Machine shops that cut with oil and coolant fill their air with mist. It settles on floors and machines, and people breathe it. They need a floor-standing oil mist collector: a filter cabinet with its own fan that draws mist from one to three machines and returns clean air to the room.

It runs two shifts a day at 5 to 40 °C, in neat oil or water-based coolant, with some chips. Caught liquid must run out by itself while the unit runs. Machines stand close on both sides, so one fitter changes every filter from the front, without lifting gear, and needs to see when a change is due. Fitters also want somewhere at the back and on one side to strap pipes and ducts. A few customers hang the unit from four rods.

It is a middle-priced product: buyers compare quotes, but also count filter changes. We cut, form, weld, machine and paint metal in house. Regional suppliers offer castings, mouldings, rubber, plating, filters, motors and electrical parts.

| Item | Target or limit |
|---|---|
| Yearly volume | 400 |
| Airflow, with 250 Pa lost in the customer's ducts | at least 950 m³/h |
| Fine mist caught before air returns | at least 99.9 % |
| Floor plan, ducts off | at most 900 x 900 mm |
| Height, ducts off | at most 2,250 mm |
| Mass, dry | at most 300 kg |
| Noise at 1 m | at most 80 dB(A) |
| Soaked filter carried by one person | at most 25 kg |
| Hand force during a filter change | at most 150 N |
| Guards | ISO 13857 |
| Supply | 460 V, three-phase, 60 Hz |
| Ducts | 6 in (bore 152.4 mm), either side; 4 in hose (bore 101.6 mm) |
| Drain line | 1-1/2 NPT |
| Floor anchors, hanging rods | M12 |

**Design reasoning**

**What 950 m³/h of wet air asks for**

The flow is 0.264 m³/s. Through one 147 mm inlet bore that is 15.5 m/s, so a single 6 in duct can carry it all. The fan must overcome 250 Pa of duct loss plus every filter. I allow 15 kg of oil held in the main filter, and 273 kg for the unit when hung, or 670 N a rod.

**One column, oil down and air up**

| Choice | Taken | Rejected, and why |
|---|---|---|
| Layout | one 712 mm square column | two such boxes side by side: 1,424 mm against 900 |
| Fan position | after the main filter | before it: the wheel runs in wet mist, and deposits unbalance it |
| Main filter | upright pleated cartridge | flat pleated panel: its folds lie level and hold oil against the rising air |
| Motor | two-pole, 3,450 rpm | four-pole: the same tip speed needs a 610 mm wheel, and no scroll round that fits 707 mm inside |
| Body | two modules with the fan plate between | one tall shell: a 707 mm plate cannot pass level through its 652 mm top opening |

Mist enters low on either side. Heavy drops fall on a screen over the hopper. Air rises through a washable mesh panel, then passes inward through a fleece wrap and the cartridge. The fan pushes it up through a last filter and the top grille.

The cartridge has 200 pleats, 56 mm deep over their folds. Each flank is about 54 mm long, with 288 mm of its height exposed between the potting: 200 x 2 x 0.054 x 0.288 = 6.2 m². Air crosses the media at only 0.043 m/s. A gauge reads the pressure drop over wrap and cartridge.

**Draining a box that sucks**

The hopper falls at 16° to a 1-1/2 NPT trap. From the crown of the cross pipe to the lip of the outlet there are 180 - 40.9 = 139 mm of liquid. In oil that is 1.16 kPa, over four times the duct loss. Four bolted legs hold the cabinet's underside at 699 mm, with room for the trap below.

Oil that reaches the cartridge's bore has no hole to leave by, since a hole would let mist past the media. It runs off the domed bottom cap and back out through the foot of the pleats. At 500 Pa across the media it must first stand about 60 mm deep.

**A wheel at 55 m/s between two boxes**

The 305 mm wheel has a tip speed of π x 0.305 x 57.5 = 55 m/s. I estimate 1,800 Pa from it, still to be tested. That is 475 W of air power at the required flow, so a 1.1 kW motor leaves room for fan losses.

The inlet cone enters the wheel's eye with a 3 mm gap and 5 mm of overlap. The motor's spigot, two dowels and the cone's rim in the scroll base keep them concentric. Four ribs, 80 mm deep, stiffen the 5 mm fan plate.

Sponge gaskets, 4 mm thick, seal both sides of the plate. Welded spacers stop them at 2.5 mm, so the twelve M8 bolts pull up on metal.

**Getting 27 kg of dripping cartridge out**

Four clamp screws would send the fitter's hands to the back of the chamber, under a dripping filter. Instead the cartridge stands on a cradle hinged at the back wall, with a U-shaped handle at the front. Upright, the handle's toes stand 22 mm past its pivot against a crossbar, so the load locks it. The gasket is squeezed from 16 to 10.5 mm.

Cartridge and gasket load the cradle with 840 N, half of it at the front. On a 22 mm arm and a 230 mm handle, unlocking takes about 40 N, plus friction. Each 4 mm bar is 40 mm deep at midspan: 420 x 642 / 4 over 1,067 mm³ gives 63 MPa.

Lowered, the cradle slopes about 4° toward the door and the handle becomes a ramp over the crossbar. Ramped teeth 5 mm high stop the cartridge from sliding out by itself.

**The last filter and the doors**

A bought H13 filter, 610 mm square, lies on two rails. Four wing screws press it up against a seat welded under the top panel. Four turns lower it 6 mm, and it slides out.

Both doors are shallow pans whose sponge seals are squeezed from 10 to 6.5 mm. The lower one has levers. The upper one needs a hexagon key, because the fan is behind it.

**Pieces at 400 a year**

Folded sheet needs no dedicated press tools at this volume. It asks for inside bend radii of at least one thickness, and corner reliefs that are welded shut.

| Pieces | Material | Process |
|---|---|---|
| Shells, doors, hopper, mesh rails | mild steel S235, 2.5 mm | laser, fold, weld, powder coat |
| Top panel | S235, 2.5 mm | turret punch for its 576 grille holes, fold |
| Legs, feet, stubs, fan plate | S235, 5 mm | laser; legs and stubs folded |
| Lift | S235, mostly 4 mm; 12 mm rod | laser, fold, saw, zinc plate |
| Scroll; motor plate | S235, 2.5 and 4 mm; 8 mm | laser, roll; fold and mill |
| Inlet cone, wheel shroud | steel DC01, 1.5 mm | spun |
| Wheel hub | S235 | turned, broached |
| Cartridge caps, liners | galvanised DX51D, 1 mm | spun; punched and rolled |
| Pleats, wrap, potting | fabric, felt (high-loft fleece), cast epoxy | cut and folded; cut; poured |
| Mesh frame, grids | aluminium 6063-T6, 5052-H32 | sawn; punched |
| Gaskets, door seals | foam (oil-resistant sponge) | die, laser or cut to length |

Motor, last filter, gauge, hinges, latches, pipe fittings, ducts, electrical parts and fasteners are bought. A channel on one side and a shelf at the back take the customer's straps.

**Order of assembly**

1. Weld and leak-test the lower module, then bolt on legs and inlets.
2. Fit screen, lift, mesh panel, lower door and cartridge.
3. Build motor and wheel into the scroll, gauge the 3 mm gap through the cone, bolt the scroll to the fan plate, and lower the set on.
4. Add the upper module over two dowels, bolt it, and wire the motor.
5. Fit filter brackets, upper door, rails, last filter and top.
6. Add trap and ducts, fill the trap, and check rotation.

**Check against the brief**

| Target | Verdict |
|---|---|
| 400 a year | not shown: that is 3,200 pleat strips to bond, and the hours for these, folding and welding must be worked out |
| Two shifts, 5 to 40 °C, oil or coolant, chips | not shown: 1.1 kW warms the air round the motor by 1,100 / (0.264 x 1,200) = 3.5 °C, so its supplier must confirm it for two shifts above 43 °C; sponge, potting and media to be soaked in both liquids. Chips that pass the screen's 8 mm slots are cleared at the trap's plug |
| 950 m³/h at 250 Pa | to be tested |
| 99.9 % caught | H13 is rated 99.95 %; leakage at the seat and upper door to be tested |
| 900 x 900 mm | met: 817 x 812 over junction box, ears, shelf and levers |
| 2,250 mm high | met: 2,016 over the top bolts |
| 300 kg | met: 227 kg dry, to be confirmed on scales; even the 273 kg allowed when hung wet is under the limit |
| 80 dB(A) | to be tested; the fan is enclosed |
| 25 kg carried | **missed**: I allow 12 kg dry plus 15 kg of oil, to be weighed. It slides onto a trolley; carrying it takes two people. The cartridge must be 50 mm shorter, on a higher lift: 12 + 15 x 238 / 288 = 24.4 kg, too near the limit to trust until one is weighed soaked. It loses 17 % of its media, so filter changes come sooner |
| 150 N by hand | met by calculation: even with all its weight on the teeth's 18° ramps, less the 4° slope, the soaked cartridge takes 265 x tan(14° + 11°) = 124 N at friction 0.2 |
| ISO 13857 | met at the slots: 8 mm wide, 38 mm from the wheel at the inlet and over 30 at the outlet; gaps at the guard's edges to be gauged |
| Supply | met by the three-phase motor, rated 460 V at 60 Hz; the site provides isolator, starter and overload relay |
| Ducts, hose, drain | met: 151 mm collars, 97 mm branch mouths (the site adds hose clamps), 1-1/2 NPT elbow |
| M12 anchors and rods | 14 mm holes fit; hanging isn't shown: the ears' folds hold with four evenly loaded rods, but the wall and bolts behind them aren't worked out |
| Middle price, few filter changes | not costed, and filter life not known; both are needed before release |

**Weak spots**

- An ear carrying 670 N sees 119 MPa at its fold. If two rods took everything it would reach yield, so the rods must be evened out. The ears must be 8 mm thick, and larger to suit the wider bend: two rods then give 1,340 x 25 / 565 = 59 MPa. The wall and bolts behind them must be worked out for the same load.
- One cabinet vibration mode is estimated near 62 Hz, close to the wheel's 57.5. Wheel balance matters, but the cabinet must also be stiffened with ribs or braces to move that mode clear, and this needs a test.
- The upper chamber is under pressure, so a leaking upper door lets out air that has missed the last filter. Its seal must be proved with smoke at full fan pressure.
- The gauge does not show the last filter's loading. A second gauge must, between the upper chamber and the room, at the cost of another hole in the door.
- Two of the last filter's four wing screws sit about 610 mm behind the cabinet's front, so the fitter must reach in past the motor. It is hot after a shift and needs a perforated guard, with its cooling then tested.
- We have no pleating machine, so the pack is bonded from eight strips, and each joint could leak. Every pack must be leak-tested, or bought ready pleated.
- The 3 m hose is stowed loose on the top and covers part of the grille. It must come off before the unit runs.

**Too heavy to carry, too thin to hang**

The model that follows has none of these five changes yet. The ears, the shorter cartridge and the motor guard hold up release, since a fitter could be hurt. So does the second gauge, since without it nobody sees when the H13 filter is due, and the stiffening against the 62 Hz mode.

design.py (build123d, millimetres) builds the pieces and their assembly, and ends with product, the parts list, where each made piece names the folder of its shop programs. Its other words: bodies: what moves as one, the first standing still; joins: how the copies of a body hold; joints: a tree, each at 0 in the pose drawn; after: joints that move first; holds_by: the pair that keeps a setting, or hand, or load; lifts_off: kept on by its weight, or free to be pulled out; stops: copies that meet at the end of a range; followers: pushed along until they touch; cables: drawn only; order: each copy with the way it comes from, and how far; show: about six seconds of the product at work; comes_out: pulls right out; along: threaded on before the wire is fixed; in_place: wound, tied or threaded where it sits; yearly: how many are made in a year; spec: the ratings, loads, sizes and flows of such a product; turn: leaves its place by turning; drives: what moves each axis; tools: tool points with their payload; harnesses: wires and cables with their ends, holds and runs, cut to length. Part 1 of 4:

FILE: design.py
"""Cabinet oil mist collector, 1070 m3/h, 1.1 kW. The doors face +x and hinge on the -y side."""
from math import acos, asin, cos, degrees, pi, radians, sin, sqrt, tan

from build123d import *


# Stock; the inside radius of each bend on the brake is one thickness
WALL, DECK, BAR, PLATE = 2.5, 3, 4, 5
SEAM, MITRE_GAP = 0.3, 0.5  # gaps between folded edges that are welded
DOWEL_D = 6  # ISO 2338

# Cabinet
HALF = 356
INSIDE = HALF - WALL
FLAT = HALF - 2 * WALL  # where a wall's bend begins
FLANGE = 30
OPENING = HALF - FLANGE
BASE_Z, SEAM_Z, HEIGHT = 699, 1356, 2008
GASKET, GASKET_SET, GASKET_SPACER_D, COARSE_HOLE = 4, 2.5, 15, 10  # sponge gaskets, free and clamped down to a welded spacer at each bolt
TOP_GASKET, TOP_GASKET_SET = 2 * GASKET, 2 * GASKET_SET  # thicker, as the top panel has only four bolts
FAN_PLATE_Z = SEAM_Z - PLATE / 2
LOWER_TOP = FAN_PLATE_Z - GASKET_SET
UPPER_Z = FAN_PLATE_Z + PLATE + GASKET_SET
TOP_Z = HEIGHT - WALL
UPPER_TOP = TOP_Z - TOP_GASKET_SET
HEADER_H = 51
FLANGE_BOLT_AT, FLANGE_BOLT_PITCH, TOP_BOLT_X = 339, 260, 300
SEAM_DOWEL_Y, SEAM_DOWEL_L = 300, 24  # they line up both modules and the fan plate
TOP_INSIDE, TOP_SKIRT, TOP_NOTCH, TOP_LIP, TOP_LIP_ANGLE, SKIRT_TIP = HALF + 0.5, 12, 353, 17, 40, 371
GRILLE_COUNT, GRILLE_PITCH, GRILLE_HOLE = 24, 24.5, 20
EAR_X, EAR_Z, EAR_W, EAR_H, EAR_OUT = 324, 1948, 53, 42, 46
EAR_BOLT_Z, EAR_BOLT_PITCH, EAR_HOLE_OUT = 1968, 26, 27
ANCHOR_HOLE = 14  # for M12 anchors and hanging rods

# Ribs of flat bar on edge. Two keep each door flat against its seal. Four run from bolt to bolt across the fan plate,
# so that the fan set bounces at 70 to 75 Hz and rocks above 95 Hz, clear of the wheel's 57.5.
DOOR_RIB_H, DOOR_RIB_L = 30, 628
PLATE_RIB_H, PLATE_RIB_L = 80, 644

# Legs
LEG_W, LEG_TOP, STUB_Z = 102, 677, 543
LEG_BOLT_AT, LEG_BOLT_Z = 294, (649, 573)
ANCHOR_IN = 56

# Hopper and trap, 1-1/2 NPT
HOPPER_RIM, HOPPER_MOUTH, HOPPER_SLOPE = 337, 35, 16
HOPPER_DEPTH = (HOPPER_RIM - HOPPER_MOUTH) * tan(radians(HOPPER_SLOPE))
PAD_W, PAD_Z = 90, BASE_Z - HOPPER_DEPTH - WALL * cos(radians(HOPPER_SLOPE)) - PLATE
SCREEN_W, SCREEN_T = 640, 1.5
SCREEN_SLOT, SCREEN_PITCH, SCREEN_COUNT = (54, 8), (60, 15), (10, 34)
SCREEN_Z = BASE_Z - (HOPPER_RIM - SCREEN_W / 2) * tan(radians(HOPPER_SLOPE))
PIPE_D, PIPE_BORE, PIPE_PITCH, PIPE_IN, PIPE_THREAD = 48.3, 40.9, 2.209, 16, 25
FITTING_END, FITTING_D, BAND_D, BAND_W = 49, 59, 67, 11
COUPLING_D, COUPLING_L = 56, 27
TRAP_Z, TRAP_OUT, TRAP_RISE = 190, 225, 180
DOWN_PIPE_Z = TRAP_Z + FITTING_END - PIPE_IN
DOWN_PIPE_L = PAD_Z - COUPLING_L + PIPE_IN - DOWN_PIPE_Z
CROSS_PIPE_L = TRAP_OUT - 2 * (FITTING_END - PIPE_IN)
RISE_PIPE_L = TRAP_RISE - 2 * (FITTING_END - PIPE_IN)

# Inlets for 6 in duct, and the ducts on them
INLET_Z, COLLAR_D, COLLAR_T, COLLAR_L = 791, 151, 2, 36
INLET_FLANGE_D, INLET_CIRCLE, INLET_SCREWS = 210, 176, 6
INLET_FACE = HALF + GASKET_SET + PLATE
DUCT_BORE, DUCT_T, BEAD_W, BEAD_H = 152.4, 0.9, 4, 1.5
DUCT_D = DUCT_BORE + 2 * DUCT_T
RIVET_AT, COLLAR_RIVETS, RISER_RIVETS = 20, range(18, 360, 72), range(10, 360, 90)  # from the duct's end, and degrees round it
BRANCH_D, BRANCH_CUFF, BRANCH_FORK, BRANCH_LAP = 97, 58, 185, 0.2
BRANCHES = ((40, 240), (-50, 248))  # rise in degrees, length from the fork
ELBOW_R, ELBOW_CUFF, RISER_L, RISER_LEAD, RISER_SEAM_Z = 220, 40, 400, 135, -30
HOSE_BORE, HOSE_WALL, HOSE_D, HOSE_PITCH = 101.6, 1.2, 113, 18.5
HOSE_Z = HEIGHT + HOSE_D / 2
HOSE_HANG = [(-391, -588, 750), (-368, -600, 905), (-360, -602, 1020), (-381, -602, 1195), (-405, -602, 1360), (-407, -598, 1500),
             (-373, -590, 1650), (-330, -575, 1800), (-287, -535, 1940), (-238, -455, 2035)]
HOSE_COIL = [(-150, -352), (-30, -276), (70, -180), (180, -40), (235, 120), (160, 262), (-10, 295), (-190, 245), (-285, 90)]
SHELF_Y, SHELF_L, SHELF_H, SHELF_OUT, SHELF_BOLT_PITCH, SHELF_BOLT_UP = 183, 205, 32, 50, 150, 16
CHANNEL_X, CHANNEL_L, CHANNEL_W, CHANNEL_H = -10, 732, 40, 20

# Doors
DOOR_FACE, DOOR_DEPTH = 377, 17
LOWER_DOOR_Z, LOWER_DOOR_H = 703, 649
UPPER_DOOR_Z, UPPER_DOOR_H = 1357, 620
DOORWAYS = ((BASE_Z + FLANGE, LOWER_TOP - FLANGE), (UPPER_Z + FLANGE, UPPER_TOP - HEADER_H))
SEAL_W, SEAL_T, SEAL_SET, SEAL_LAP = 15, 10, 6.5, 5  # NBR sponge tape on the doors, free and under the doorway's lip
DOOR_RIB_Z = [z for bottom, top in DOORWAYS for z in (bottom + 10, top - 20)]  # with room above to lift the door off its pins
LIP_OUT = DOOR_FACE - WALL - SEAL_SET - HALF
CROSS_SEAL_L = 2 * (OPENING - SEAL_LAP + SEAL_W)
LOWER_SEAL_L, UPPER_SEAL_L = (top - bottom - 2 * SEAL_LAP for bottom, top in DOORWAYS)
HINGE_X, HINGE_OFF, HINGE_R, HINGE_LEAF, HINGE_H = 357, 7.5, 6.5, 14.5, 32
HINGE_Y = -HALF - HINGE_OFF
HINGE_Z = (838, 1171, 1475, 1820)
HINGE_PIN, HINGE_PIN_L, HINGE_SCREW_X, HINGE_SCREW_Z = 6, 14, 10, (8, 24)
LATCH_Y, LATCH_Z = 297, (830, 1244, 1516, 1839)
LATCH_D, LATCH_FLATS, LATCH_L, LATCH_HEAD, SPINDLE_D, SPINDLE_SQUARE = 22, 20, 18, 5, 14, 8
LATCH_GRIP = DOOR_FACE - INSIDE
CAM_L, CAM_W, CAM_T, RAMP_AT, RAMP_L, RAMP_DROP = 45, 19, 4, 31.5, 12, 4
GAUGE_Y, GAUGE_Z, GAUGE_D, GAUGE_PROUD = -225, 1455, 120, 12
GAUGE_BODY, GAUGE_DEPTH, GAUGE_CIRCLE, GAUGE_PORT, DIAL_D, DIAL_Z = 100, 38, 111, 14, 102, 4
TUBE_CLIP_Z, TUBE_CLIP_AT, TUBE_CLIP_REACH, TUBE_CLIP_D, TUBE_CLIP_HOLE = 1560, 296, 14.5, 12, 8

# First-stage mesh panel
MESH_Z, MESH_L, MESH_W, MESH_H, MESH_BACK = 878, 692, 640, 25, -320.5
MESH_X = MESH_BACK + MESH_L / 2
MESH_LIP, MESH_FRAME_T, MESH_GRID_T, MESH_PITCH, DIAMOND = 20, 2, 1, 38, 22
MESH_FILL = (MESH_L - 2 * MESH_FRAME_T - SEAM, MESH_W - 2 * MESH_FRAME_T - SEAM)
MESH_COUNT = [int((size - 2 * MESH_LIP) / MESH_PITCH) for size in (MESH_L, MESH_W)]
MESH_RAIL_WEB, MESH_RAIL_EDGE = 323, 302

# Cartridge lift
BRACKET_BOLT_Y, BRACKET_BOLT_Z = 76, (932, 1008)
CROSSBAR_BOLT_X, CROSSBAR_Z = 327, 926
CROSSBAR_H, CROSSBAR_TOP, CROSSBAR_FRONT, SPACER_T = 50, 958, 351, 2
LIFT_SLOT = 13  # 1.5 up or down: the cartridge gasket is squeezed 25% even with the lift at its lowest
BRACKET_Z, BRACKET_TOP, BRACKET_HALF, UPRIGHT_Z, UPRIGHT_OUT, UPRIGHT_HALF = 910, 1038, 138, 964, 52, 111.5
RAIL_TOP, RAIL_Y, RAIL_W, RAIL_L = 950, 130, 35, CROSSBAR_FRONT + INSIDE - 2 * BAR
RAIL_X = BAR - INSIDE + RAIL_L / 2
TOE_PIN_X, TOE_PIN_UP, TOE_PIN_TIP, TOE_PIN_L = 246, 18, 108, 26
ROD_D, ROD_L, ROD_Z, REAR_ROD_X, FRONT_ROD_X = 12, 240, 1020.5, -323, 319
LIFT_BAR_H, LIFT_BAR_Y, HANDLE_W, HANDLE_HALF, HANDLE_L, FOOT_R, ANKLE = 40, 104, 25, 113, 230, 6, 26
BELLY_X, TOOTH_X, TOOTH_H, TOOTH_BACK, TOOTH_TOP, TOOTH_L = 150, 200, 5, 15, 6, 50
HANDLE_BEND = 8 * BAR  # rolled, as the U is too deep for the brake
FOOT_AT = (CROSSBAR_FRONT - BAR - FOOT_R - FRONT_ROD_X, RAIL_TOP + FOOT_R - ROD_Z)
STOP_X, STOP_PITCH, STOP_W, STOP_H = -208.5, 35, 16, 45
HANDLE_SWING, CRADLE_DROP, CARTRIDGE_TIP = 90, 4.3, 0.8

# Cartridge and wrap
CARTRIDGE_Z = ROD_Z + HANDLE_W / 2
CARTRIDGE_R, CARTRIDGE_BORE_R, CARTRIDGE_H = 223, 158, 310
CAP_T, CAP_LIP, CAP_RIM, CAP_BEND, CAP_CROWN, CAP_CROWN_R = 1, 14, 5, 2, 30, 40
POTTING_H, POTTING_BED = 10, 2  # pleats and liners stand 8 deep in the epoxy
BRIM = CAP_T + POTTING_H
LINER_T, LINER_H, LINER_ARC = 1, CARTRIDGE_H - 2 * (CAP_T + POTTING_BED), 359.9
LINER_ROWS, LINER_PITCH, LINER_MARGIN = 8, 35, 37
OUTER_LINER_R, INNER_LINER_R = CARTRIDGE_R - CAP_T - CAP_BEND, CARTRIDGE_BORE_R + CAP_T + CAP_BEND + LINER_T
MEDIA_H, MEDIA_T, PLEATS, FOLD_R, PLEAT_FLAP, PLEAT_PLAY = LINER_H, 0.5, 200, 0.5, 15, 0.5
PLEAT_STRIPS = 8  # without a pleater, the pack is bonded from strips that fit the cutting bed
RING_R, RING_W, RING_H = 200, 16, 16  # squeezed to 10.5
WRAP_LAYERS, WRAP_H, WRAP_ARC = (6, 6, 20), CARTRIDGE_H - BRIM - CAP_LIP, 359.5
WRAP_WEIGHTS = (123, 123, 227)  # g/m2 of high-loft polyester fleece, over 98% air: about 50 Pa at the rated flow
HOOK_T, HOOK_ARC = 2, 12

# Fan
FAN_Y = 58
SCROLL_Z, SCROLL_H = FAN_PLATE_Z + PLATE, 110
SCROLL_PATH = [(-118, -133), (-63, -188), (212, -188), (212, 236), (-260, 236), (-260, -133)]
SCROLL_RADII = (168, 192, 216, 240)
TAB_AT, TAB_W, TAB_H, TAB_PLAY = [(212, 12), (-12, 236), (-260, -60), (12, -188)], 8, 3, 0.1  # on the wall's straight stretches
SCROLL_MARGIN, SCROLL_LAND, SCROLL_EYE = 28, 6, 315
SCROLL_STUDS = [(-276, -110), (-273, 34), (-190, 186), (0, 252), (150, 192), (222, 72), (216, -64), (134, -168), (-20, -202)]
SCROLL_TOP_Z = SCROLL_Z + BAR + SCROLL_H
MOTOR_PLATE_Z = SCROLL_TOP_Z + BAR
MOTOR_PLATE_W, MOTOR_PLATE_T, MOTOR_STUD_CIRCLE, STUD_HOLE = 380, 8, 350, 9
MOTOR_DOWEL_CIRCLE, MOTOR_DOWEL_L, MOTOR_DOWEL_HOLE = 336, 16, 6.3
LUG_X, LUG_W, LUG_H, LUG_HOLE, LUG_BEND = 210, 50, 75, 20, 12  # lifting lugs of the fan set
MOTOR_Z = MOTOR_PLATE_Z + MOTOR_PLATE_T
PORT_D, TAPS = 196, ((0, -170), (120, -290))  # clean side, dirty side
GUARD_GAP, GUARD_WEB = 8, 3  # ISO 13857 slots, 20 or more from the wheel
GUARD_RINGS, GUARD_SPOKES, PORT_WEB = 7, 4, 4  # in the fan inlet
CAGE_T, CAGE_W, CAGE_L, CAGE_H, CAGE_LAP = 2, 140, 130, SCROLL_H + 2 * BAR, 26  # over the fan outlet
CAGE_GAP, CAGE_CORNER, CAGE_SLOT_L, CAGE_STUD_PITCH = 5, 12, 42, 70
SPUN_T, CONE_R, CONE_BEND, CONE_RIM, CONE_H = 1.5, 79.5, 20, 117.8, 43
WHEEL_D, WHEEL_EYE_R, SHROUD_BEND, SHROUD_H = 305, 82.5, 10, 16
BLADES, BLADE_H, BLADE_T, BLADE_R, BLADE_CENTRE, BLADE_FROM, BLADE_ARC = 10, 50, 2, 220, 144, -42, 22
HUB_D, HUB_L, HUB_FLANGE_D, HUB_FLANGE_T, HUB_SEAT, HUB_CHAMFER, SET_SCREW_Z = 45, 30, 64, 5, 18, 0.5, 7
MOTOR_FLANGE, MOTOR_FLANGE_T, MOTOR_CIRCLE, MOTOR_SPIGOT, MOTOR_SPIGOT_H = 120, 12, 100, 80, 3  # IEC 80 B14
MOTOR_D, MOTOR_L, MOTOR_SHIELD, COWL_L, MOTOR_BOX, MOTOR_BOX_OUT, MOTOR_BOX_Z, MOTOR_ENTRY = 156, 237, 42, 62, 98, 124, 102, 97
SHAFT_D, SHAFT_L, KEY_W, KEY_L, KEY_TOP, KEYWAY_TOP = 19, 40, 6, 32, 12, 12.3  # DIN 6885 key
HUB_Z = MOTOR_Z - SHAFT_L
BLADE_Z = HUB_Z + HUB_SEAT - BLADE_H
RPM = 3450

# HEPA filter and its clamps
HEPA_BOLT_X, HEPA_BOLT_Z = 258, (1809, 1915)
HEPA_W, HEPA_H, HEPA_RIM, HEPA_GASKET, HEPA_GASKET_SET = 610, 150, 18, 6, 4
SEAT_W, SEAT_H, SEAT_WINDOW = 636, 60, 556  # the filter's seat lies below the header
HEPA_Z = TOP_Z - SEAT_H - HEPA_GASKET_SET - HEPA_H
HEPA_DROP = 6  # four turns of the wing screws lay the rails on the hangers' feet
HANGER_Z, HANGER_H, HANGER_W, HANGER_OUT = HEPA_Z - DECK - HEPA_DROP, 158, 54, 40
HANGER_FOOT_T, HANGER_FOOT_L = 10, 76
HEPA_RAIL_Y, HEPA_RAIL_W, HEPA_RAIL_H = 312, 36, 25  # 3 of play between the hangers, against 2.8 of tolerance at worst
TONGUE_W, TONGUE_L, TONGUE_Z = 43, 13, 80
WING_Y, WING_L = 292, 30

BOX_Z, BOX_W, BOX_H, BOX_T, BOX_EAR = 1555, 103, 54, 1.6, 43
COVER_SLOTS = (((-43, 44), 225), ((39, -44), 225), ((-37, -48), 315))  # closed end, and the way to the edge
BOX_GLAND, BOX_EARTH, BOX_SCREW, STRIP_SCREWS = (28, -30), (-24, -32), (28, 32), ((0, -5), (0, 5))
ENTRY_UP, ENTRY_OUT, ENTRY_D = 30, 22, 26.7
CONDUIT_D, CONDUIT_BORE = 27, 21
STRAP_X, STRAP_W, STRAP_T, STRAP_SCREW_UP, STRAP_RIB_W = -153, 22, 1.5, 33, 8
CONDUIT_Z, CONDUIT_Y = BOX_Z + ENTRY_UP, -HALF - CONDUIT_D / 2
CONDUIT_HANG = [(-215, -373, 1555), (-243, -377, 1513), (-257, -380, 1460), (-264, -380, 1380), (-265, -380, 1240), (-266, -380, 1080), (-267, -380, 915),
                (-267, -380, 745), (-253, -380, 560), (-236, -380, 478), (-208, -380, 406), (-182, -380, 371), (-157, -380, 345)]
CABLE_D, GLAND_H, RING_T = 8, 23, 1

# Fasteners: thread diameter, across flats, head or nut height, flange diameter
PITCH = {3: 0.5, 4: 0.7, 5: 0.8, 6: 1, 8: 1.25, 10: 1.5}
CLEAR = {3: 3.4, 4: 4.5, 5: 5.5, 6: 6.6, 8: 9, 10: 11}
FLANGE_BOLT = {6: (10, 6.6, 14.2), 8: (13, 8.1, 18), 10: (15, 9.2, 22.3)}  # DIN 6921
FLANGE_NUT = {6: (10, 6, 14.2), 10: (15, 10, 21.8)}  # DIN 6923
NUT = {3: (5.5, 2.4), 5: (8, 4.7)}  # ISO 4032
LOCK_NUT = {3: (5.2, 4.4, 4), 5: (7.5, 6.4, 6.2)}  # the insert's collar at foot and top, and the nut's height, ISO 10511 and ISO 7040
WELD_NUT, WELD_NUT_HOLE, WELD_NUT_PILOT = (8, 14, 6.5), 10.5, 0.9  # DIN 929
WASHER = {10: (10.5, 20, SPACER_T), 12: (13, 24, 2.5)}  # ISO 7089
PAN_HEAD = {3: (5.6, 2.4), 4: (8, 3.1), 5: (9.5, 3.7)}  # ISO 7045
RIVET_D, RIVET_HOLE, RIVET_HEAD, RIVET_CROWN, RIVET_BULB, RIVET_MANDREL = 3.2, 3.3, 6.7, 1.3, 4.6, 2  # ISO 15979

UP, DOWN = (Align.CENTER, Align.CENTER, Align.MIN), (Align.CENTER, Align.CENTER, Align.MAX)
SIDES = (-1, 1)
QUARTERS = [Rot(0, 0, 90 * k) for k in range(4)]
FLIP = Rot(180, 0, 0)


# Places
def facing(at, way, across=None):
    """A place at a point, with its z along way."""
    return Plane(origin=at, x_dir=across, z_dir=way).location


def behind(seats, grip):
    """The places of the nuts for bolts on these seats."""
    return [seat * Pos(0, 0, -grip) * FLIP for seat in seats]


def circle_of(diameter, count, start=0):
    return [Rot(0, 0, start + 360 * k / count) * Pos(diameter / 2, 0) for k in range(count)]


def on_sides(xs, zs):
    return [facing((x, side * HALF, z), (0, side, 0)) for side in SIDES for x in xs for z in zs]


CORNERS = [turn * Pos(-HALF, -HALF) for turn in QUARTERS]
CHANNEL_SEATS = [facing((side * LEG_BOLT_AT, HALF + WALL, LEG_BOLT_Z[0]), (0, 1, 0)) for side in SIDES]
LEG_SEATS = [turn * facing((side * LEG_BOLT_AT, -HALF, z), (0, -1, 0)) for k, turn in enumerate(QUARTERS) for side in SIDES for z in LEG_BOLT_Z[k == 2:]]
EARS = [turn * Pos(side * EAR_X, -HALF, EAR_Z) for turn in QUARTERS[::2] for side in SIDES]
EAR_SEATS = [ear * facing((side * EAR_BOLT_PITCH / 2, -BAR, EAR_BOLT_Z - EAR_Z), (0, -1, 0)) for ear in EARS for side in SIDES]
HANGERS = [turn * Pos(side * HEPA_BOLT_X, -INSIDE, HANGER_Z) for turn in QUARTERS[::2] for side in SIDES]
HANGER_SEATS = on_sides((-HEPA_BOLT_X, HEPA_BOLT_X), HEPA_BOLT_Z)
WINGS = [turn * Pos(side * HEPA_BOLT_X, -WING_Y, HEPA_Z - DECK - WING_L) * FLIP for turn in QUARTERS[::2] for side in SIDES]
BRACKET_SEATS = [facing((-HALF, side * BRACKET_BOLT_Y, z), (-1, 0, 0)) for side in SIDES for z in BRACKET_BOLT_Z]
CROSSBAR_SEATS = on_sides([CROSSBAR_BOLT_X], [CROSSBAR_Z])
SHELF_SEATS = [facing((-HALF - WALL, SHELF_Y + side * SHELF_BOLT_PITCH / 2, BASE_Z + SHELF_BOLT_UP), (-1, 0, 0)) for side in SIDES]
STOP_SEATS = [facing((STOP_X, side * (LIFT_BAR_Y + BAR / 2), ROD_Z), (0, side, 0)) for side in SIDES]
FLANGE_HOLES = [turn * Pos(FLANGE_BOLT_AT, k * FLANGE_BOLT_PITCH) for turn in QUARTERS for k in (-1, 0, 1)]
SEAM_DOWELS = [Pos(-FLANGE_BOLT_AT, side * SEAM_DOWEL_Y) for side in SIDES]
TOP_HOLES = [Pos(a * TOP_BOLT_X, b * FLANGE_BOLT_AT) for a in SIDES for b in SIDES]
FLANGE_SEATS = [Pos(0, 0, UPPER_Z + WALL) * hole for hole in FLANGE_HOLES]
TOP_SEATS = [Pos(0, 0, HEIGHT) * hole for hole in TOP_HOLES]
CROSS_RIBS = [Pos(x, 0, z) * QUARTERS[1] for x, z in ((FLANGE_BOLT_PITCH, SCROLL_Z), (-FLANGE_BOLT_PITCH, FAN_PLATE_Z - PLATE_RIB_H))]  # the front one clears the cartridge's way out
SIDE_RIBS = [Pos(0, side * FLANGE_BOLT_PITCH, FAN_PLATE_Z) * FLIP for side in SIDES]  # they also guide the cartridge
DOOR_RIBS = [facing((DOOR_FACE - WALL, 0, z), (-1, 0, 0), (0, 1, 0)) for z in DOOR_RIB_Z]
INLETS = [turn * facing((0, -INLET_FACE, INLET_Z), (0, -1, 0), (1, 0, 0)) for turn in QUARTERS[::2]]
INLET_SEATS = [inlet * hole for inlet in INLETS for hole in circle_of(INLET_CIRCLE, INLET_SCREWS)]
GASKET_SPACERS = [*[seat * Pos(0, 0, HALF - INLET_FACE) for seat in INLET_SEATS], *[Pos(0, 0, z) * hole for z in (LOWER_TOP, SCROLL_Z) for hole in FLANGE_HOLES]]
COLLAR_HOLES, RISER_HOLES = ([Rot(0, 0, angle) * facing((DUCT_D / 2, 0, RIVET_AT), (1, 0, 0)) for angle in angles] for angles in (COLLAR_RIVETS, RISER_RIVETS))
RISER = INLETS[1] * facing((0, ELBOW_R, COLLAR_L + ELBOW_R), (0, 1, 0), (1, 0, 0))
BRANCH_HOLES = COLLAR_HOLES[2:]
COLLAR_SEATS = [inlet * hole for inlet, holes in zip(INLETS, (BRANCH_HOLES, COLLAR_HOLES)) for hole in holes]
RISER_SEATS = [RISER * hole for hole in RISER_HOLES]
HINGES = [Pos(HINGE_X, HINGE_Y, z) for z in HINGE_Z]
JAMB_SEATS, RIM_SEATS = ([hinge * facing((side * HINGE_SCREW_X, HINGE_OFF + WALL, side * z), (0, 1, 0)) for hinge in HINGES for z in HINGE_SCREW_Z] for side in SIDES)
LATCHES = [facing((DOOR_FACE, LATCH_Y, z), (1, 0, 0), (0, 1, 0)) for z in LATCH_Z]
GAUGE = facing((DOOR_FACE, GAUGE_Y, GAUGE_Z), (1, 0, 0), (0, 1, 0))
GAUGE_HOLES = circle_of(GAUGE_CIRCLE, 3, 90)
GAUGE_SEATS = behind([GAUGE * hole for hole in GAUGE_HOLES], WALL)
GAUGE_ELBOWS = [facing((DOOR_FACE - GAUGE_DEPTH, GAUGE_Y + side * GAUGE_PORT, GAUGE_Z - 30), (-1, 0, 0), (0, 0, 1)) for side in SIDES]
CLIP_STUDS = [facing((DOOR_FACE - WALL, TUBE_CLIP_REACH - TUBE_CLIP_AT, TUBE_CLIP_Z), (-1, 0, 0), (0, -1, 0)),
              facing((TUBE_CLIP_AT - TUBE_CLIP_REACH, -INSIDE, TUBE_CLIP_Z), (0, 1, 0), (1, 0, 0))]
STRIPS = circle_of(0, PLEAT_STRIPS)
TOE_PIN_HOLES = [facing((side * (TOE_PIN_X - RAIL_X), 0, BAR + TOE_PIN_UP), (0, -1, 0)) for side in SIDES]
FAN = Pos(0, FAN_Y)
MOTOR = FAN * Pos(0, 0, MOTOR_Z) * FLIP
KEY_SEAT = facing((0, KEY_TOP - KEY_W, SHAFT_L / 2), (0, 1, 0), (0, 0, 1))
MOTOR_SEATS = [FAN * Pos(0, 0, MOTOR_PLATE_Z) * hole * FLIP for hole in circle_of(MOTOR_CIRCLE, 4, 45)]
BASE_STUDS = [FAN * Pos(x, y, SCROLL_Z) for x, y in SCROLL_STUDS]
SCROLL_TABS = [Pos(*at) * turn for at, turn in zip(TAB_AT, QUARTERS)]
MOTOR_DOWELS = circle_of(MOTOR_DOWEL_CIRCLE, 2)
MOTOR_STUD_HOLES = circle_of(MOTOR_STUD_CIRCLE, 8, 22.5)
PLATE_STUDS = [FAN * Pos(0, 0, MOTOR_PLATE_Z) * hole for hole in MOTOR_STUD_HOLES]
CAGE = FAN * Pos(SCROLL_PATH[-1]) * Pos(CAGE_W / 2 - CAGE_GAP, -CAGE_GAP, SCROLL_Z)
CAGE_HOLES = [Pos(side * CAGE_STUD_PITCH / 2, y, z) for y, z in ((-CAGE_L - 0.6 * CAGE_LAP, 0), (CAGE_LAP / 2, CAGE_H)) for side in SIDES]
HUB = FAN * Pos(0, 0, HUB_Z) * Rot(0, 0, -90)
HUB_TAPS = [turn * facing((HUB_D / 2, 0, SET_SCREW_Z), (1, 0, 0)) for turn in QUARTERS[:2]]
SET_SCREWS = [HUB * facing((KEY_TOP + 10, 0, SET_SCREW_Z), (1, 0, 0)), HUB * facing((0, SHAFT_D / 2 + 10, SET_SCREW_Z), (0, 1, 0))]
BOX = facing((0, -HALF, BOX_Z), (0, -1, 0), (1, 0, 0))
ENTRY = facing((-BOX_W / 2, ENTRY_UP, ENTRY_OUT), (-1, 0, 0), (0, 0, 1))
STRAP_SEAT = facing((STRAP_X, -HALF - STRAP_T, CONDUIT_Z + STRAP_SCREW_UP), (0, -1, 0))
BOX_SEATS = behind([BOX * Pos(*at) for at in (BOX_EARTH, BOX_SCREW)], WALL)
EARTH_NUTS = [BOX * Pos(*BOX_EARTH, BOX_T + k * (NUT[5][1] + RING_T)) for k in range(3)]  # one for the stud, and one for each earth wire
STRIP_SEATS = [BOX * Pos(*at, BOX_T + 7.4) for at in STRIP_SCREWS]
COVER_SEATS = [BOX * Pos(side * BOX_EAR, side * BOX_EAR, BOX_H + BOX_T) for side in SIDES]
GLANDS = [*behind([BOX * Pos(*BOX_GLAND)], WALL), MOTOR * facing((MOTOR_BOX / 2 + 3, MOTOR_ENTRY, -MOTOR_BOX_Z), (1, 0, 0))]


# Features that many pieces share
def beside(points, distance):
    """The line that runs parallel to these points, on their left."""
    points = [Vector(point) for point in points]
    lefts = [(b - a).normalized().rotate(Axis.Z, 90) for a, b in zip(points, points[1:])]
    return [point + (a + b) * (distance / (1 + a.dot(b))) for point, a, b in zip(points, [lefts[0], *lefts], [*lefts, lefts[-1]])]


def folded(points, thickness, radii=None):
    """The section of a bent sheet: one face runs through the points, and the metal lies on its left."""
    near, far = [Vector(point) for point in points], beside(points, thickness)
    with BuildSketch() as section:
        Polygon(*near, *far[::-1], align=None)
        for k, radius in enumerate(radii or [thickness] * (len(points) - 2), 1):
            turns_left = (near[k] - near[k - 1]).cross(near[k + 1] - near[k]).Z > 0
            inner, outer = (far[k], near[k]) if turns_left else (near[k], far[k])
            fillet(section.vertices().sort_by_distance(inner)[0], radius)
            fillet(section.vertices().sort_by_distance(outer)[0], radius + thickness)
    return section.sketch


def pierce(places, diameter, depth=PLATE + 1):
    with Locations(*places):
        Cylinder(diameter / 2, 2 * depth, mode=Mode.SUBTRACT)


def hexagon(flats, height, z=0):
    with BuildPart() as prism:
        with Locations((0, 0, z)):
            Cylinder(0.58 * flats, height, align=UP)
        chamfer(prism.edges().group_by(Axis.Z)[-1], 0.06 * flats)
        with BuildSketch(Plane.XY.offset(z)):
            RegularPolygon(flats / 2, 6, major_radius=False)
        extrude(amount=height, mode=Mode.INTERSECT)
    return prism.part


def rolled(radius, thickness, height, arc=360):
    """A sheet rolled to an outer radius, from +x round z."""
    with BuildPart() as shell:
        with BuildSketch(Plane.XZ):
            with Locations((radius, 0)):
                Rectangle(thickness, height, align=(Align.MAX, Align.MIN))
        revolve(axis=Axis.Z, revolution_arc=arc)
    return shell.part


# Cabinet
def module_wrap(height, lintel):
    """Side, back and side in one sheet, with a lipped jamb at each front edge and mitred flanges at top and bottom."""
    bend = 2 * WALL
    with BuildPart() as wrap:
        plan = folded([(HALF, OPENING), (HALF, HALF), (-HALF, HALF), (-HALF, -HALF), (HALF, -HALF), (HALF, -OPENING)], WALL)
        extrude(Plane.XY.offset(bend) * plan, amount=height - 2 * bend)
        for side in SIDES:
            with Locations((HALF, side * OPENING, FLANGE - WALL)):
                Box(2 * bend, 2 * bend + WALL, height - FLANGE - lintel + bend, align=UP, mode=Mode.SUBTRACT)  # reliefs at the lip's ends
            lip = [(HALF + LIP_OUT, OPENING + WALL), (HALF, OPENING + WALL), (HALF, OPENING + 2 * bend)]
            extrude(Plane.XY.offset(FLANGE) * folded([(x, side * y) for x, y in lip][::side], WALL), amount=height - FLANGE - lintel)
        for z, way in ((0, -1), (height, 1)):
            edge = folded([(HALF, z - 2 * way * bend), (HALF, z), (OPENING, z)][::way], WALL)
            for turn in QUARTERS[:3]:
                extrude(turn * (Plane.YZ * edge), amount=FLAT, both=True)
            for side in SIDES:
                with Locations(Pos(FLANGE / 2 - HALF, side * (HALF - FLANGE / 2), z) * Rot(0, 0, -45 * side)):
                    Box(2 * FLANGE, MITRE_GAP, 2 * bend, mode=Mode.SUBTRACT)  # mitre
                with Locations((-HALF, side * HALF, z), (HALF, side * HALF, z)):
                    Box(2 * bend + WALL, 2 * bend + WALL, 2 * bend + WALL, mode=Mode.SUBTRACT)  # corner relief, without the weld that fills it
                with Locations((FLAT, side * (OPENING + FLAT - WALL / 2) / 2, z - way * WALL / 2)):
                    Box(2 * (WALL - SEAM), FLAT - WALL / 2 - OPENING, WALL)  # flange and jamb meet corner to corner
                with Locations((HALF - WALL / 2, side * (OPENING + FLAT - WALL / 2) / 2, z - way * bend)):
                    Box(WALL, FLAT - WALL / 2 - OPENING, 2 * (WALL - SEAM))
    return wrap.part


def make_lower_shell():
    height = LOWER_TOP - BASE_Z
    with BuildPart() as shell:
        add(module_wrap(height, FLANGE))
        with Locations((0, 0, height)):
            pierce(FLANGE_HOLES, WELD_NUT_HOLE)
            pierce(SEAM_DOWELS, CLEAR[DOWEL_D])
        with Locations((0, 0, -BASE_Z)):
            pierce(INLETS, COLLAR_D - 2 * COLLAR_T, 10)
            pierce(INLET_SEATS, CLEAR[5], 10)
            pierce(BRACKET_SEATS + CROSSBAR_SEATS, CLEAR[10])
            pierce(SHELF_SEATS, CLEAR[6])
            pierce(JAMB_SEATS[:4], CLEAR[4])
    return shell.part


def make_upper_shell():
    height = UPPER_TOP - UPPER_Z
    with BuildPart() as shell:
        add(module_wrap(height, HEADER_H))
        pierce(FLANGE_HOLES, COARSE_HOLE)
        pierce(SEAM_DOWELS, CLEAR[DOWEL_D])
        with Locations((0, 0, height)):
            pierce(TOP_HOLES, WELD_NUT_HOLE)
        with Locations((0, 0, -UPPER_Z)):
            pierce(EAR_SEATS + HANGER_SEATS, CLEAR[10], 10)
            pierce(JAMB_SEATS[4:], CLEAR[4])
            pierce([*BOX_SEATS, STRAP_SEAT], CLEAR[5])
            pierce(STRIP_SEATS, CLEAR[3], 15)
            pierce(GLANDS[:1], 16.2)
    return shell.part


def cross_member(height):
    """An angle from jamb to jamb, which carries the module's flange and the doorway's lip across the front."""
    with BuildPart() as member:
        extrude(Plane.XZ * folded([(LIP_OUT, WALL - height), (0, WALL - height), (0, 0), (-FLANGE, 0)], WALL), amount=OPENING, both=True)
    return member.part


def make_sill():
    return cross_member(FLANGE)


def make_front_angle():
    with BuildPart() as angle:
        add(cross_member(FLANGE))
        pierce([Pos(-HALF, 0) * hole for hole in FLANGE_HOLES[:3]], WELD_NUT_HOLE)
    return angle.part


def make_header():
    return cross_member(HEADER_H)


def make_hopper():
    """One blank, creased along three valleys and welded along the fourth; its rim lies under the shell's flange, on z = 0."""
    with BuildPart() as funnel:
        for plane, mode in ((Plane.XZ, Mode.ADD), (Plane.YZ, Mode.INTERSECT)):
            with BuildSketch(plane):
                Trapezoid(2 * HOPPER_RIM, HOPPER_DEPTH, HOPPER_SLOPE, rotation=180, align=(Align.CENTER, Align.MIN))
            extrude(amount=HALF, both=True, mode=mode)
        fillet(funnel.edges().group_by(Axis.Z)[1].sort_by_distance((HALF, HALF))[:3], WALL)
        with Locations(Pos(-HALF / 2, -HALF / 2) * Rot(0, 0, 45)):
            Box(sqrt(2) * HALF, SEAM, 3 * HOPPER_DEPTH, mode=Mode.SUBTRACT)
    with BuildPart() as hopper:
        thicken(funnel.faces().filter_by(lambda face: -0.99 < face.normal_at().Z < -0.5), amount=WALL)
    return hopper.part


def make_drain_pad():
    with BuildPart() as pad:
        with BuildSketch():
            RectangleRounded(PAD_W, PAD_W, 5)
            Circle(PIPE_D / 2 - 2, mode=Mode.SUBTRACT)
        extrude(amount=PLATE)
    return pad.part


def make_drain_screen():
    with BuildPart() as screen:
        with BuildSketch():
            Rectangle(SCREEN_W, SCREEN_W)
        extrude(amount=SCREEN_T)
        with GridLocations(*SCREEN_PITCH, *SCREEN_COUNT):
            Box(*SCREEN_SLOT, 4 * SCREEN_T, mode=Mode.SUBTRACT)
    return screen.part


def corner_angle(inset, bottom, top):
    """An angle that stands inset from the cabinet's corner, with the leg's four bolt holes."""
    with BuildPart() as angle:
        extrude(folded([(inset, LEG_W), (inset, inset), (LEG_W, inset)], PLATE), amount=top - bottom)
        for z in LEG_BOLT_Z:
            pierce([facing((HALF - LEG_BOLT_AT, inset, z - bottom), (0, 1, 0)), facing((inset, HALF - LEG_BOLT_AT, z - bottom), (1, 0, 0))], CLEAR[10])
    return angle.part


def make_leg():
    return corner_angle(0, PLATE, LEG_TOP)


def make_stub():
    return corner_angle(PLATE, STUB_Z, BASE_Z)


def make_foot():
    with BuildPart() as foot:
        with BuildSketch() as outline:
            Rectangle(LEG_W, LEG_W, align=Align.MIN)
            fillet(outline.vertices().sort_by_distance((0, 0))[0], 2 * PLATE)
        extrude(amount=PLATE)
        pierce([Pos(ANCHOR_IN, ANCHOR_IN)], ANCHOR_HOLE)
    return foot.part


def mesh_track(half_length):
    with BuildPart() as track:
        section = folded([(INSIDE, MESH_H), (MESH_RAIL_WEB, MESH_H), (MESH_RAIL_WEB, 0), (MESH_RAIL_EDGE, 0)], WALL)
        extrude(Plane.YZ * section, amount=half_length, both=True)
    return track.part


def make_mesh_rail():
    return mesh_track(FLAT)


def make_mesh_stop():
    return mesh_track(MESH_RAIL_EDGE - SEAM)


def frame_gasket(thickness, holes):
    with BuildPart() as gasket:
        with BuildSketch():
            RectangleRounded(2 * FLAT, 2 * FLAT, 2)
            Rectangle(2 * OPENING, 2 * OPENING, mode=Mode.SUBTRACT)
        extrude(amount=thickness)
        pierce(holes, GASKET_SPACER_D + 0.5, thickness)
    return gasket.part


def make_flange_gasket():
    with BuildPart() as gasket:
        add(frame_gasket(GASKET, FLANGE_HOLES))
        pierce(SEAM_DOWELS, CLEAR[DOWEL_D])
    return gasket.part


def make_top_gasket():
    return frame_gasket(TOP_GASKET, TOP_HOLES)


def make_gasket_spacer(height):
    return rolled(GASKET_SPACER_D / 2, (GASKET_SPACER_D - COARSE_HOLE) / 2, height)


def top_blank():
    """A lid with a skirt at the back and sides, and a sloping lip over the door; its underside lies on z = 0."""
    hem, lip = WALL - TOP_SKIRT, Vector(TOP_INSIDE, 0) + Vector(TOP_LIP, 0).rotate(Axis.Z, -TOP_LIP_ANGLE)
    with BuildPart() as blank:
        for plane, edge in ((Plane.XZ, lip), (Plane.YZ, (TOP_INSIDE, hem))):
            extrude(plane * folded([(-TOP_INSIDE, hem), (-TOP_INSIDE, 0), (TOP_INSIDE, 0), edge], WALL), amount=TOP_NOTCH, both=True)
        with BuildSketch(*[Plane.XZ.offset(side * (TOP_INSIDE + WALL / 2)) for side in SIDES]):  # the skirts close the lip's ends
            Polygon((0, hem), (SKIRT_TIP, hem), (SKIRT_TIP + (hem + WALL) / tan(radians(TOP_LIP_ANGLE)), -WALL), (0, -WALL), align=None)
        extrude(amount=WALL / 2, both=True)
    return blank.part


def make_top_panel():
    with BuildPart() as panel:
        add(top_blank())
        pierce(TOP_HOLES, CLEAR[8])
        with GridLocations(GRILLE_PITCH, GRILLE_PITCH, GRILLE_COUNT, GRILLE_COUNT):
            Box(GRILLE_HOLE, GRILLE_HOLE, 4 * WALL, mode=Mode.SUBTRACT)
    return panel.part


def flat_rib(length, height, *crossings):
    """Ribs are halved into each other where they cross."""
    with BuildPart() as rib:
        Box(length, BAR, height, align=UP)
        for x in crossings:
            with Locations((x, 0, 0)):
                Box(BAR + 2 * TAB_PLAY, BAR, height, mode=Mode.SUBTRACT)
    return rib.part


def make_long_rib():
    return flat_rib(DOOR_RIB_L, DOOR_RIB_H)


def make_front_rib():
    return flat_rib(PLATE_RIB_L, PLATE_RIB_H)


def make_back_rib():
    return flat_rib(PLATE_RIB_L, PLATE_RIB_H, -FLANGE_BOLT_PITCH, FLANGE_BOLT_PITCH)


def make_side_rib():
    return flat_rib(PLATE_RIB_L, PLATE_RIB_H, -FLANGE_BOLT_PITCH)


def make_hanging_ear():
    with BuildPart() as ear:
        extrude(Plane.YZ * folded([(0, 0), (0, EAR_H), (-EAR_OUT, EAR_H)], BAR), amount=EAR_W / 2, both=True)
        fillet(ear.edges().filter_by(Axis.Z).group_by(Axis.Y)[0], 15)
        pierce([facing((side * EAR_BOLT_PITCH / 2, 0, EAR_BOLT_Z - EAR_Z), (0, 1, 0)) for side in SIDES], CLEAR[10])
        pierce([Pos(0, -EAR_HOLE_OUT, EAR_H)], ANCHOR_HOLE)
    return ear.part


def make_shelf():
    with BuildPart() as shelf:
        with BuildSketch(Plane.XZ):
            Rectangle(SHELF_OUT, SHELF_H, align=(Align.MAX, Align.MIN))
            with Locations((-WALL, WALL)):
                Rectangle(SHELF_OUT, SHELF_H - 2 * WALL, align=(Align.MAX, Align.MIN), mode=Mode.SUBTRACT)
        extrude(amount=SHELF_L / 2, both=True)
        pierce([facing((0, side * SHELF_BOLT_PITCH / 2, SHELF_BOLT_UP), (1, 0, 0)) for side in SIDES], CLEAR[6])
    return shelf.part


def make_side_channel():
    with BuildPart() as channel:
        section = folded([(CHANNEL_H, CHANNEL_W / 2), (0, CHANNEL_W / 2), (0, -CHANNEL_W / 2), (CHANNEL_H, -CHANNEL_W / 2)], WALL)
        extrude(Plane.YZ * section, amount=CHANNEL_L / 2, both=True)
        pierce([facing((side * LEG_BOLT_AT - CHANNEL_X, 0, 0), (0, 1, 0)) for side in SIDES], CLEAR[10])
    return channel.part


# Inlets and ducts
def inlet_ring(thickness, hole):
    """A ring with a flat where it reaches the cabinet's lower edge."""
    with BuildPart() as ring:
        with BuildSketch():
            Circle(INLET_FLANGE_D / 2)
            Circle(COLLAR_D / 2 - COLLAR_T, mode=Mode.SUBTRACT)
            with Locations((0, BASE_Z - INLET_Z)):
                Rectangle(INLET_FLANGE_D, INLET_FLANGE_D, align=(Align.CENTER, Align.MAX), mode=Mode.SUBTRACT)
        extrude(amount=-thickness)
        pierce(circle_of(INLET_CIRCLE, INLET_SCREWS), hole)
    return ring.part


def make_inlet_flange():
    return inlet_ring(PLATE, CLEAR[5])


def make_inlet_gasket():
    return inlet_ring(GASKET, GASKET_SPACER_D + 0.5)


def make_inlet_collar():
    with BuildPart() as collar:
        add(rolled(COLLAR_D / 2, COLLAR_T, COLLAR_L))
        pierce(COLLAR_HOLES, RIVET_HOLE)
    return collar.part


def branch_body(inset):
    """The trunk and two tapered legs touch one sphere at the fork, so their seams are flat."""
    radius, mouth = DUCT_D / 2 - inset, BRANCH_D / 2 - inset
    limbs = [(Vector(0, 0, -1), 0, [(radius, -DUCT_D), (radius, BRANCH_FORK)])]
    for rise, length in BRANCHES:
        neck = length - BRANCH_CUFF
        tangent = sqrt(neck**2 + mouth**2 - radius**2)
        taper = (radius * neck - mouth * tangent) / (radius * mouth + neck * tangent)
        limbs.append((Vector(0, sin(radians(rise)), cos(radians(rise))), taper, [(mouth + taper * (neck + DUCT_D), -DUCT_D), (mouth, neck), (mouth, length)]))
    with BuildPart() as body:
        for k, (way, taper, outline) in enumerate(limbs):
            with BuildPart():
                with BuildSketch(Plane(origin=(0, 0, 0), x_dir=(1, 0, 0), z_dir=Vector(1, 0, 0).cross(way))):
                    Polygon((0, -DUCT_D), *[(r - k * BRANCH_LAP, z) for r, z in outline], (0, outline[-1][1]), align=None)
                revolve(axis=Axis((0, 0, 0), way))
                for other, its_taper, _ in limbs:
                    if other is not way:
                        normal = way * sqrt(1 + taper**2) - other * sqrt(1 + its_taper**2)
                        split(bisect_by=Plane(origin=normal * (radius * (taper - its_taper) / normal.length**2), z_dir=normal))
    return body.part


def make_duct_branch():
    with BuildPart() as branch:
        add(branch_body(-DUCT_T))
        with BuildPart(mode=Mode.INTERSECT):  # seams round the crotch, and from it along the legs to each mouth
            with BuildSketch(Plane.YZ):
                Polygon((0, 0), *[Vector(2 * length, 0).rotate(Axis.Z, 90 - rise) for rise, length in BRANCHES], align=None)
            extrude(amount=BEAD_W / 2, both=True)
            Box(2 * DUCT_D, BEAD_W, DUCT_D, rotation=(-sum(rise for rise, _ in BRANCHES) / 2, 0, 0), align=UP)
        add(branch_body(0))
        with Locations(*[Rot(-rise, 0, 0) * Pos(0, 0, length - BRANCH_CUFF) for rise, length in BRANCHES]):
            Cylinder(BRANCH_D / 2 + BEAD_H, BEAD_W)  # seams of the cuffs
        add(branch_body(DUCT_T), mode=Mode.SUBTRACT)
        with Locations((0, 0, -BRANCH_FORK)):
            pierce(BRANCH_HOLES, RIVET_HOLE)
    return branch.part


def make_duct_elbow():
    with BuildPart() as elbow:
        add(rolled(DUCT_D / 2, DUCT_T, COLLAR_L))
        pierce(COLLAR_HOLES, RIVET_HOLE)
        revolve(elbow.faces().sort_by(Axis.Z)[-1], Axis((0, ELBOW_R, COLLAR_L), (-1, 0, 0)), 90)
        with Locations((0, 0, COLLAR_L - BEAD_W)):
            add(rolled(DUCT_D / 2 + BEAD_H, BEAD_H, BEAD_W))  # seam of the cuff
        with Locations(INLETS[1].inverse() * RISER):
            with Locations((0, 0, -DUCT_T)):
                add(rolled(DUCT_D / 2 + 2, (DUCT_D - COLLAR_D) / 2 + 2 + DUCT_T, DUCT_T))  # stop bead
            add(rolled(COLLAR_D / 2, DUCT_T, ELBOW_CUFF))
            pierce(RISER_HOLES, RIVET_HOLE)
    return elbow.part

def make_duct_riser():
    with BuildPart() as seam:  # one turn of the spiral lock seam
        with BuildLine() as turn:
            Helix(RISER_LEAD, RISER_LEAD, DUCT_D / 2)
        with BuildSketch(Plane.XZ):
            with Locations((DUCT_D / 2, 0)):
                Rectangle(2 * BEAD_H, BEAD_W)
        sweep(path=turn.line, is_frenet=True)
    with BuildPart() as riser:
        Cylinder(DUCT_D / 2, RISER_L, rotation=(0, 0, 45), align=UP)
        with Locations(*[(0, 0, z) for z in range(RISER_SEAM_Z, RISER_L, RISER_LEAD)]):
            add(seam.part)
        Cylinder(DUCT_D, RISER_L, align=UP, mode=Mode.INTERSECT)
        Cylinder(DUCT_D / 2 - DUCT_T, RISER_L, rotation=(0, 0, 45), align=UP, mode=Mode.SUBTRACT)
        pierce(RISER_HOLES, RIVET_HOLE)
    return riser.part


def make_hose():
    """It lies in a curve on the top panel and hangs over the edge."""
    coil = [Vector(x, y, HOSE_Z) for x, y in HOSE_COIL]
    with BuildLine() as run:
        lying = Spline(*coil)
        Spline(*HOSE_HANG, coil[0], tangents=[Vector(HOSE_HANG[1]) - Vector(HOSE_HANG[0]), lying % 0], tangent_scalars=(1, 1))
    path = run.wire()
    ribs = round(path.length / HOSE_PITCH)
    root = HOSE_BORE / 2 + HOSE_WALL
    across, outer, inner = Vector(1, 0, 0), [], []
    for at, radius in [(k + part, radius) for k in range(ribs) for part, radius in ((0, root), (0.6, root), (0.8, HOSE_D / 2))] + [(ribs, root)]:
        way = path % (at / ribs)
        across = (across - way * across.dot(way)).normalized()
        plane = Plane(origin=path @ (at / ribs), x_dir=across, z_dir=way)
        outer.append(Wire.make_circle(radius, plane))
        inner.append(Wire.make_circle(HOSE_BORE / 2, plane))
    skins = [Face.make_surface_from_curves(a.edge(), b.edge()) for rings in (outer, inner[::3]) for a, b in zip(rings, rings[1:])]
    with BuildPart() as hose:
        add(Solid(Shell([*skins, Face(outer[0], [inner[0]]), Face(outer[-1], [inner[-1]])])), clean=False)
    return hose.part


# Trap
def fitting_mouths(ways):
    """Bands and tapped sockets of a malleable fitting."""
    with Locations(*[facing(Vector(way) * FITTING_END, way) for way in ways]):
        Cylinder(BAND_D / 2, BAND_W, align=DOWN)
        Cylinder(PIPE_D / 2, PIPE_IN + 2, align=DOWN, mode=Mode.SUBTRACT)


def make_trap_elbow():
    bend = FITTING_END - PIPE_IN - 3
    with BuildPart() as elbow:
        with BuildLine(Plane.YZ) as path:
            FilletPolyline((0, FITTING_END), (0, 0), (FITTING_END, 0), radius=bend)
        with BuildSketch(Plane.XY.offset(FITTING_END)):
            Circle(FITTING_D / 2)
            Circle(PIPE_BORE / 2, mode=Mode.SUBTRACT)
        sweep(path=path.line)
        fitting_mouths([(0, 0, 1), (0, 1, 0)])
    return elbow.part


def make_trap_tee():
    with BuildPart() as tee:
        for run, outlet, mode in ((FITTING_D + 1, FITTING_D, Mode.ADD), (PIPE_BORE + 2, PIPE_BORE, Mode.SUBTRACT)):
            Cylinder(run / 2, 2 * FITTING_END, mode=mode)
            with Locations(facing((0, 0, 0), (0, -1, 0))):
                Cylinder(outlet / 2, FITTING_END, align=UP, mode=mode)
        fitting_mouths([(0, 0, 1), (0, 0, -1), (0, -1, 0)])
    return tee.part


def make_trap_plug():
    with BuildPart() as plug:
        Cylinder(PIPE_D / 2, PIPE_IN + 5, align=DOWN)
        Box(29, 29, PIPE_IN + 21, align=DOWN)
    return plug.part


def make_nipple(length):
    return rolled(PIPE_D / 2, (PIPE_D - PIPE_BORE) / 2, length)


def make_drain_coupling():
    return rolled(COUPLING_D / 2, (COUPLING_D - PIPE_D) / 2, COUPLING_L)


# Doors
def folded_pan(width, height, depth):
    """The face lies on x = 0 and the lower edge on z = 0."""
    with BuildPart() as pan:
        across = Plane.XY.offset(height / 2) * folded([(-depth, -width / 2), (0, -width / 2), (0, width / 2), (-depth, width / 2)], WALL)
        upright = Plane.XZ * folded([(-depth, 0), (0, 0), (0, height), (-depth, height)], WALL)
        for section, half in ((across, height / 2), (upright, width / 2)):  # rims, which meet corner to corner
            extrude(section, amount=half - WALL - SEAM, both=True)
        split(bisect_by=Plane.YZ.offset(-2.5 * WALL), keep=Keep.BOTTOM)
        for section, half in ((across, height / 2), (upright, width / 2)):  # face and bends
            extrude(section, amount=half - 2 * WALL, both=True)
        with Locations(*[(0, side * width / 2, z) for side in SIDES for z in (0, height)]):
            Box(5 * WALL, 5 * WALL, 5 * WALL, mode=Mode.SUBTRACT)  # corner relief, without the weld that fills it
    return pan.part


def door_pan(bottom, height, latches, hinge_seats):
    with BuildPart() as pan:
        add(folded_pan(2 * HALF, height, DOOR_DEPTH))
        with Locations((-DOOR_FACE, 0, -bottom)):
            pierce(hinge_seats, CLEAR[4])
        with BuildSketch(*[Pos(-DOOR_FACE, 0, -bottom) * latch for latch in latches]):
            Circle(LATCH_D / 2 + 0.15)
            Rectangle(LATCH_FLATS + 0.3, LATCH_FLATS + 0.3, mode=Mode.INTERSECT)
        extrude(amount=-WALL, mode=Mode.SUBTRACT)
    return pan.part


def make_lower_door():
    return door_pan(LOWER_DOOR_Z, LOWER_DOOR_H, LATCHES[:2], RIM_SEATS[:4])


def make_upper_door():
    with BuildPart() as door:
        add(door_pan(UPPER_DOOR_Z, UPPER_DOOR_H, LATCHES[2:], RIM_SEATS[4:]))
        with Locations((-DOOR_FACE, 0, -UPPER_DOOR_Z)):
            pierce([GAUGE], GAUGE_BODY + 1)
            pierce(GAUGE_SEATS, CLEAR[3])
    return door.part


def seal_strip(length):
    with BuildPart() as strip:
        Box(SEAL_T, SEAL_W, length, align=(Align.MAX, Align.CENTER, Align.CENTER))
    return strip.part


def make_cross_seal():
    return seal_strip(CROSS_SEAL_L)


def make_lower_seal():
    return seal_strip(LOWER_SEAL_L)


def make_upper_seal():
    return seal_strip(UPPER_SEAL_L)


def hinge_block(side):
    """Half of an offset lift-off hinge: -1 the cabinet's, under z = 0; 1 the door's, above it."""
    with BuildPart() as block:
        with BuildSketch() as outline:
            corners = [(0, -HINGE_R), (HINGE_LEAF, -HINGE_R), (HINGE_LEAF, HINGE_OFF), (4, HINGE_OFF), (0, HINGE_R)]
            Polygon(*[(side * x, y) for x, y in corners][::side], align=None)
            fillet(outline.vertices().sort_by_distance((side * HINGE_LEAF, -HINGE_R))[0], 2)
            Circle(HINGE_R)
        extrude(amount=side * HINGE_H)
        pierce([facing((side * HINGE_SCREW_X, HINGE_OFF, side * z), (0, 1, 0)) for z in HINGE_SCREW_Z], 4, 10)
    return block.part


def make_hinge_base():
    with BuildPart() as base:
        add(hinge_block(-1))
        Cylinder(HINGE_PIN / 2, HINGE_PIN_L, align=UP)
        chamfer(base.edges().group_by(Axis.Z)[-1], 1)
    return base.part


def make_hinge_leaf():
    with BuildPart() as leaf:
        add(hinge_block(1))
        pierce([Pos()], HINGE_PIN + 0.15, HINGE_PIN_L + 2)
    return leaf.part


def latch_housing(escutcheon):
    with BuildPart() as housing:
        Cylinder(LATCH_D / 2, LATCH_L, align=DOWN)
        Box(LATCH_FLATS, LATCH_FLATS, 2 * LATCH_L, mode=Mode.INTERSECT)
        with BuildSketch():
            RectangleRounded(28, escutcheon, 10)
        extrude(amount=LATCH_HEAD)
        chamfer(housing.edges().group_by(Axis.Z)[-1], 1.5)
        pierce([Pos()], SPINDLE_D + 0.15, LATCH_L)
    return housing.part


def make_lever_latch():
    return latch_housing(76)


def make_key_latch():
    return latch_housing(44)


def latch_spindle():
    with BuildPart() as spindle:
        with Locations((0, 0, LATCH_HEAD)):
            Cylinder(SPINDLE_D / 2 + 3, 6, align=UP)
            Cylinder(SPINDLE_D / 2, LATCH_HEAD + LATCH_GRIP, align=DOWN)
        with Locations((0, 0, -LATCH_GRIP)):
            Cylinder(SPINDLE_D / 2 + 2, LATCH_GRIP - LATCH_L - 0.1, align=UP)
            Box(SPINDLE_SQUARE, SPINDLE_SQUARE, CAM_T - 0.2, align=DOWN)
            pierce([Pos()], 6, 10)
    return spindle.part
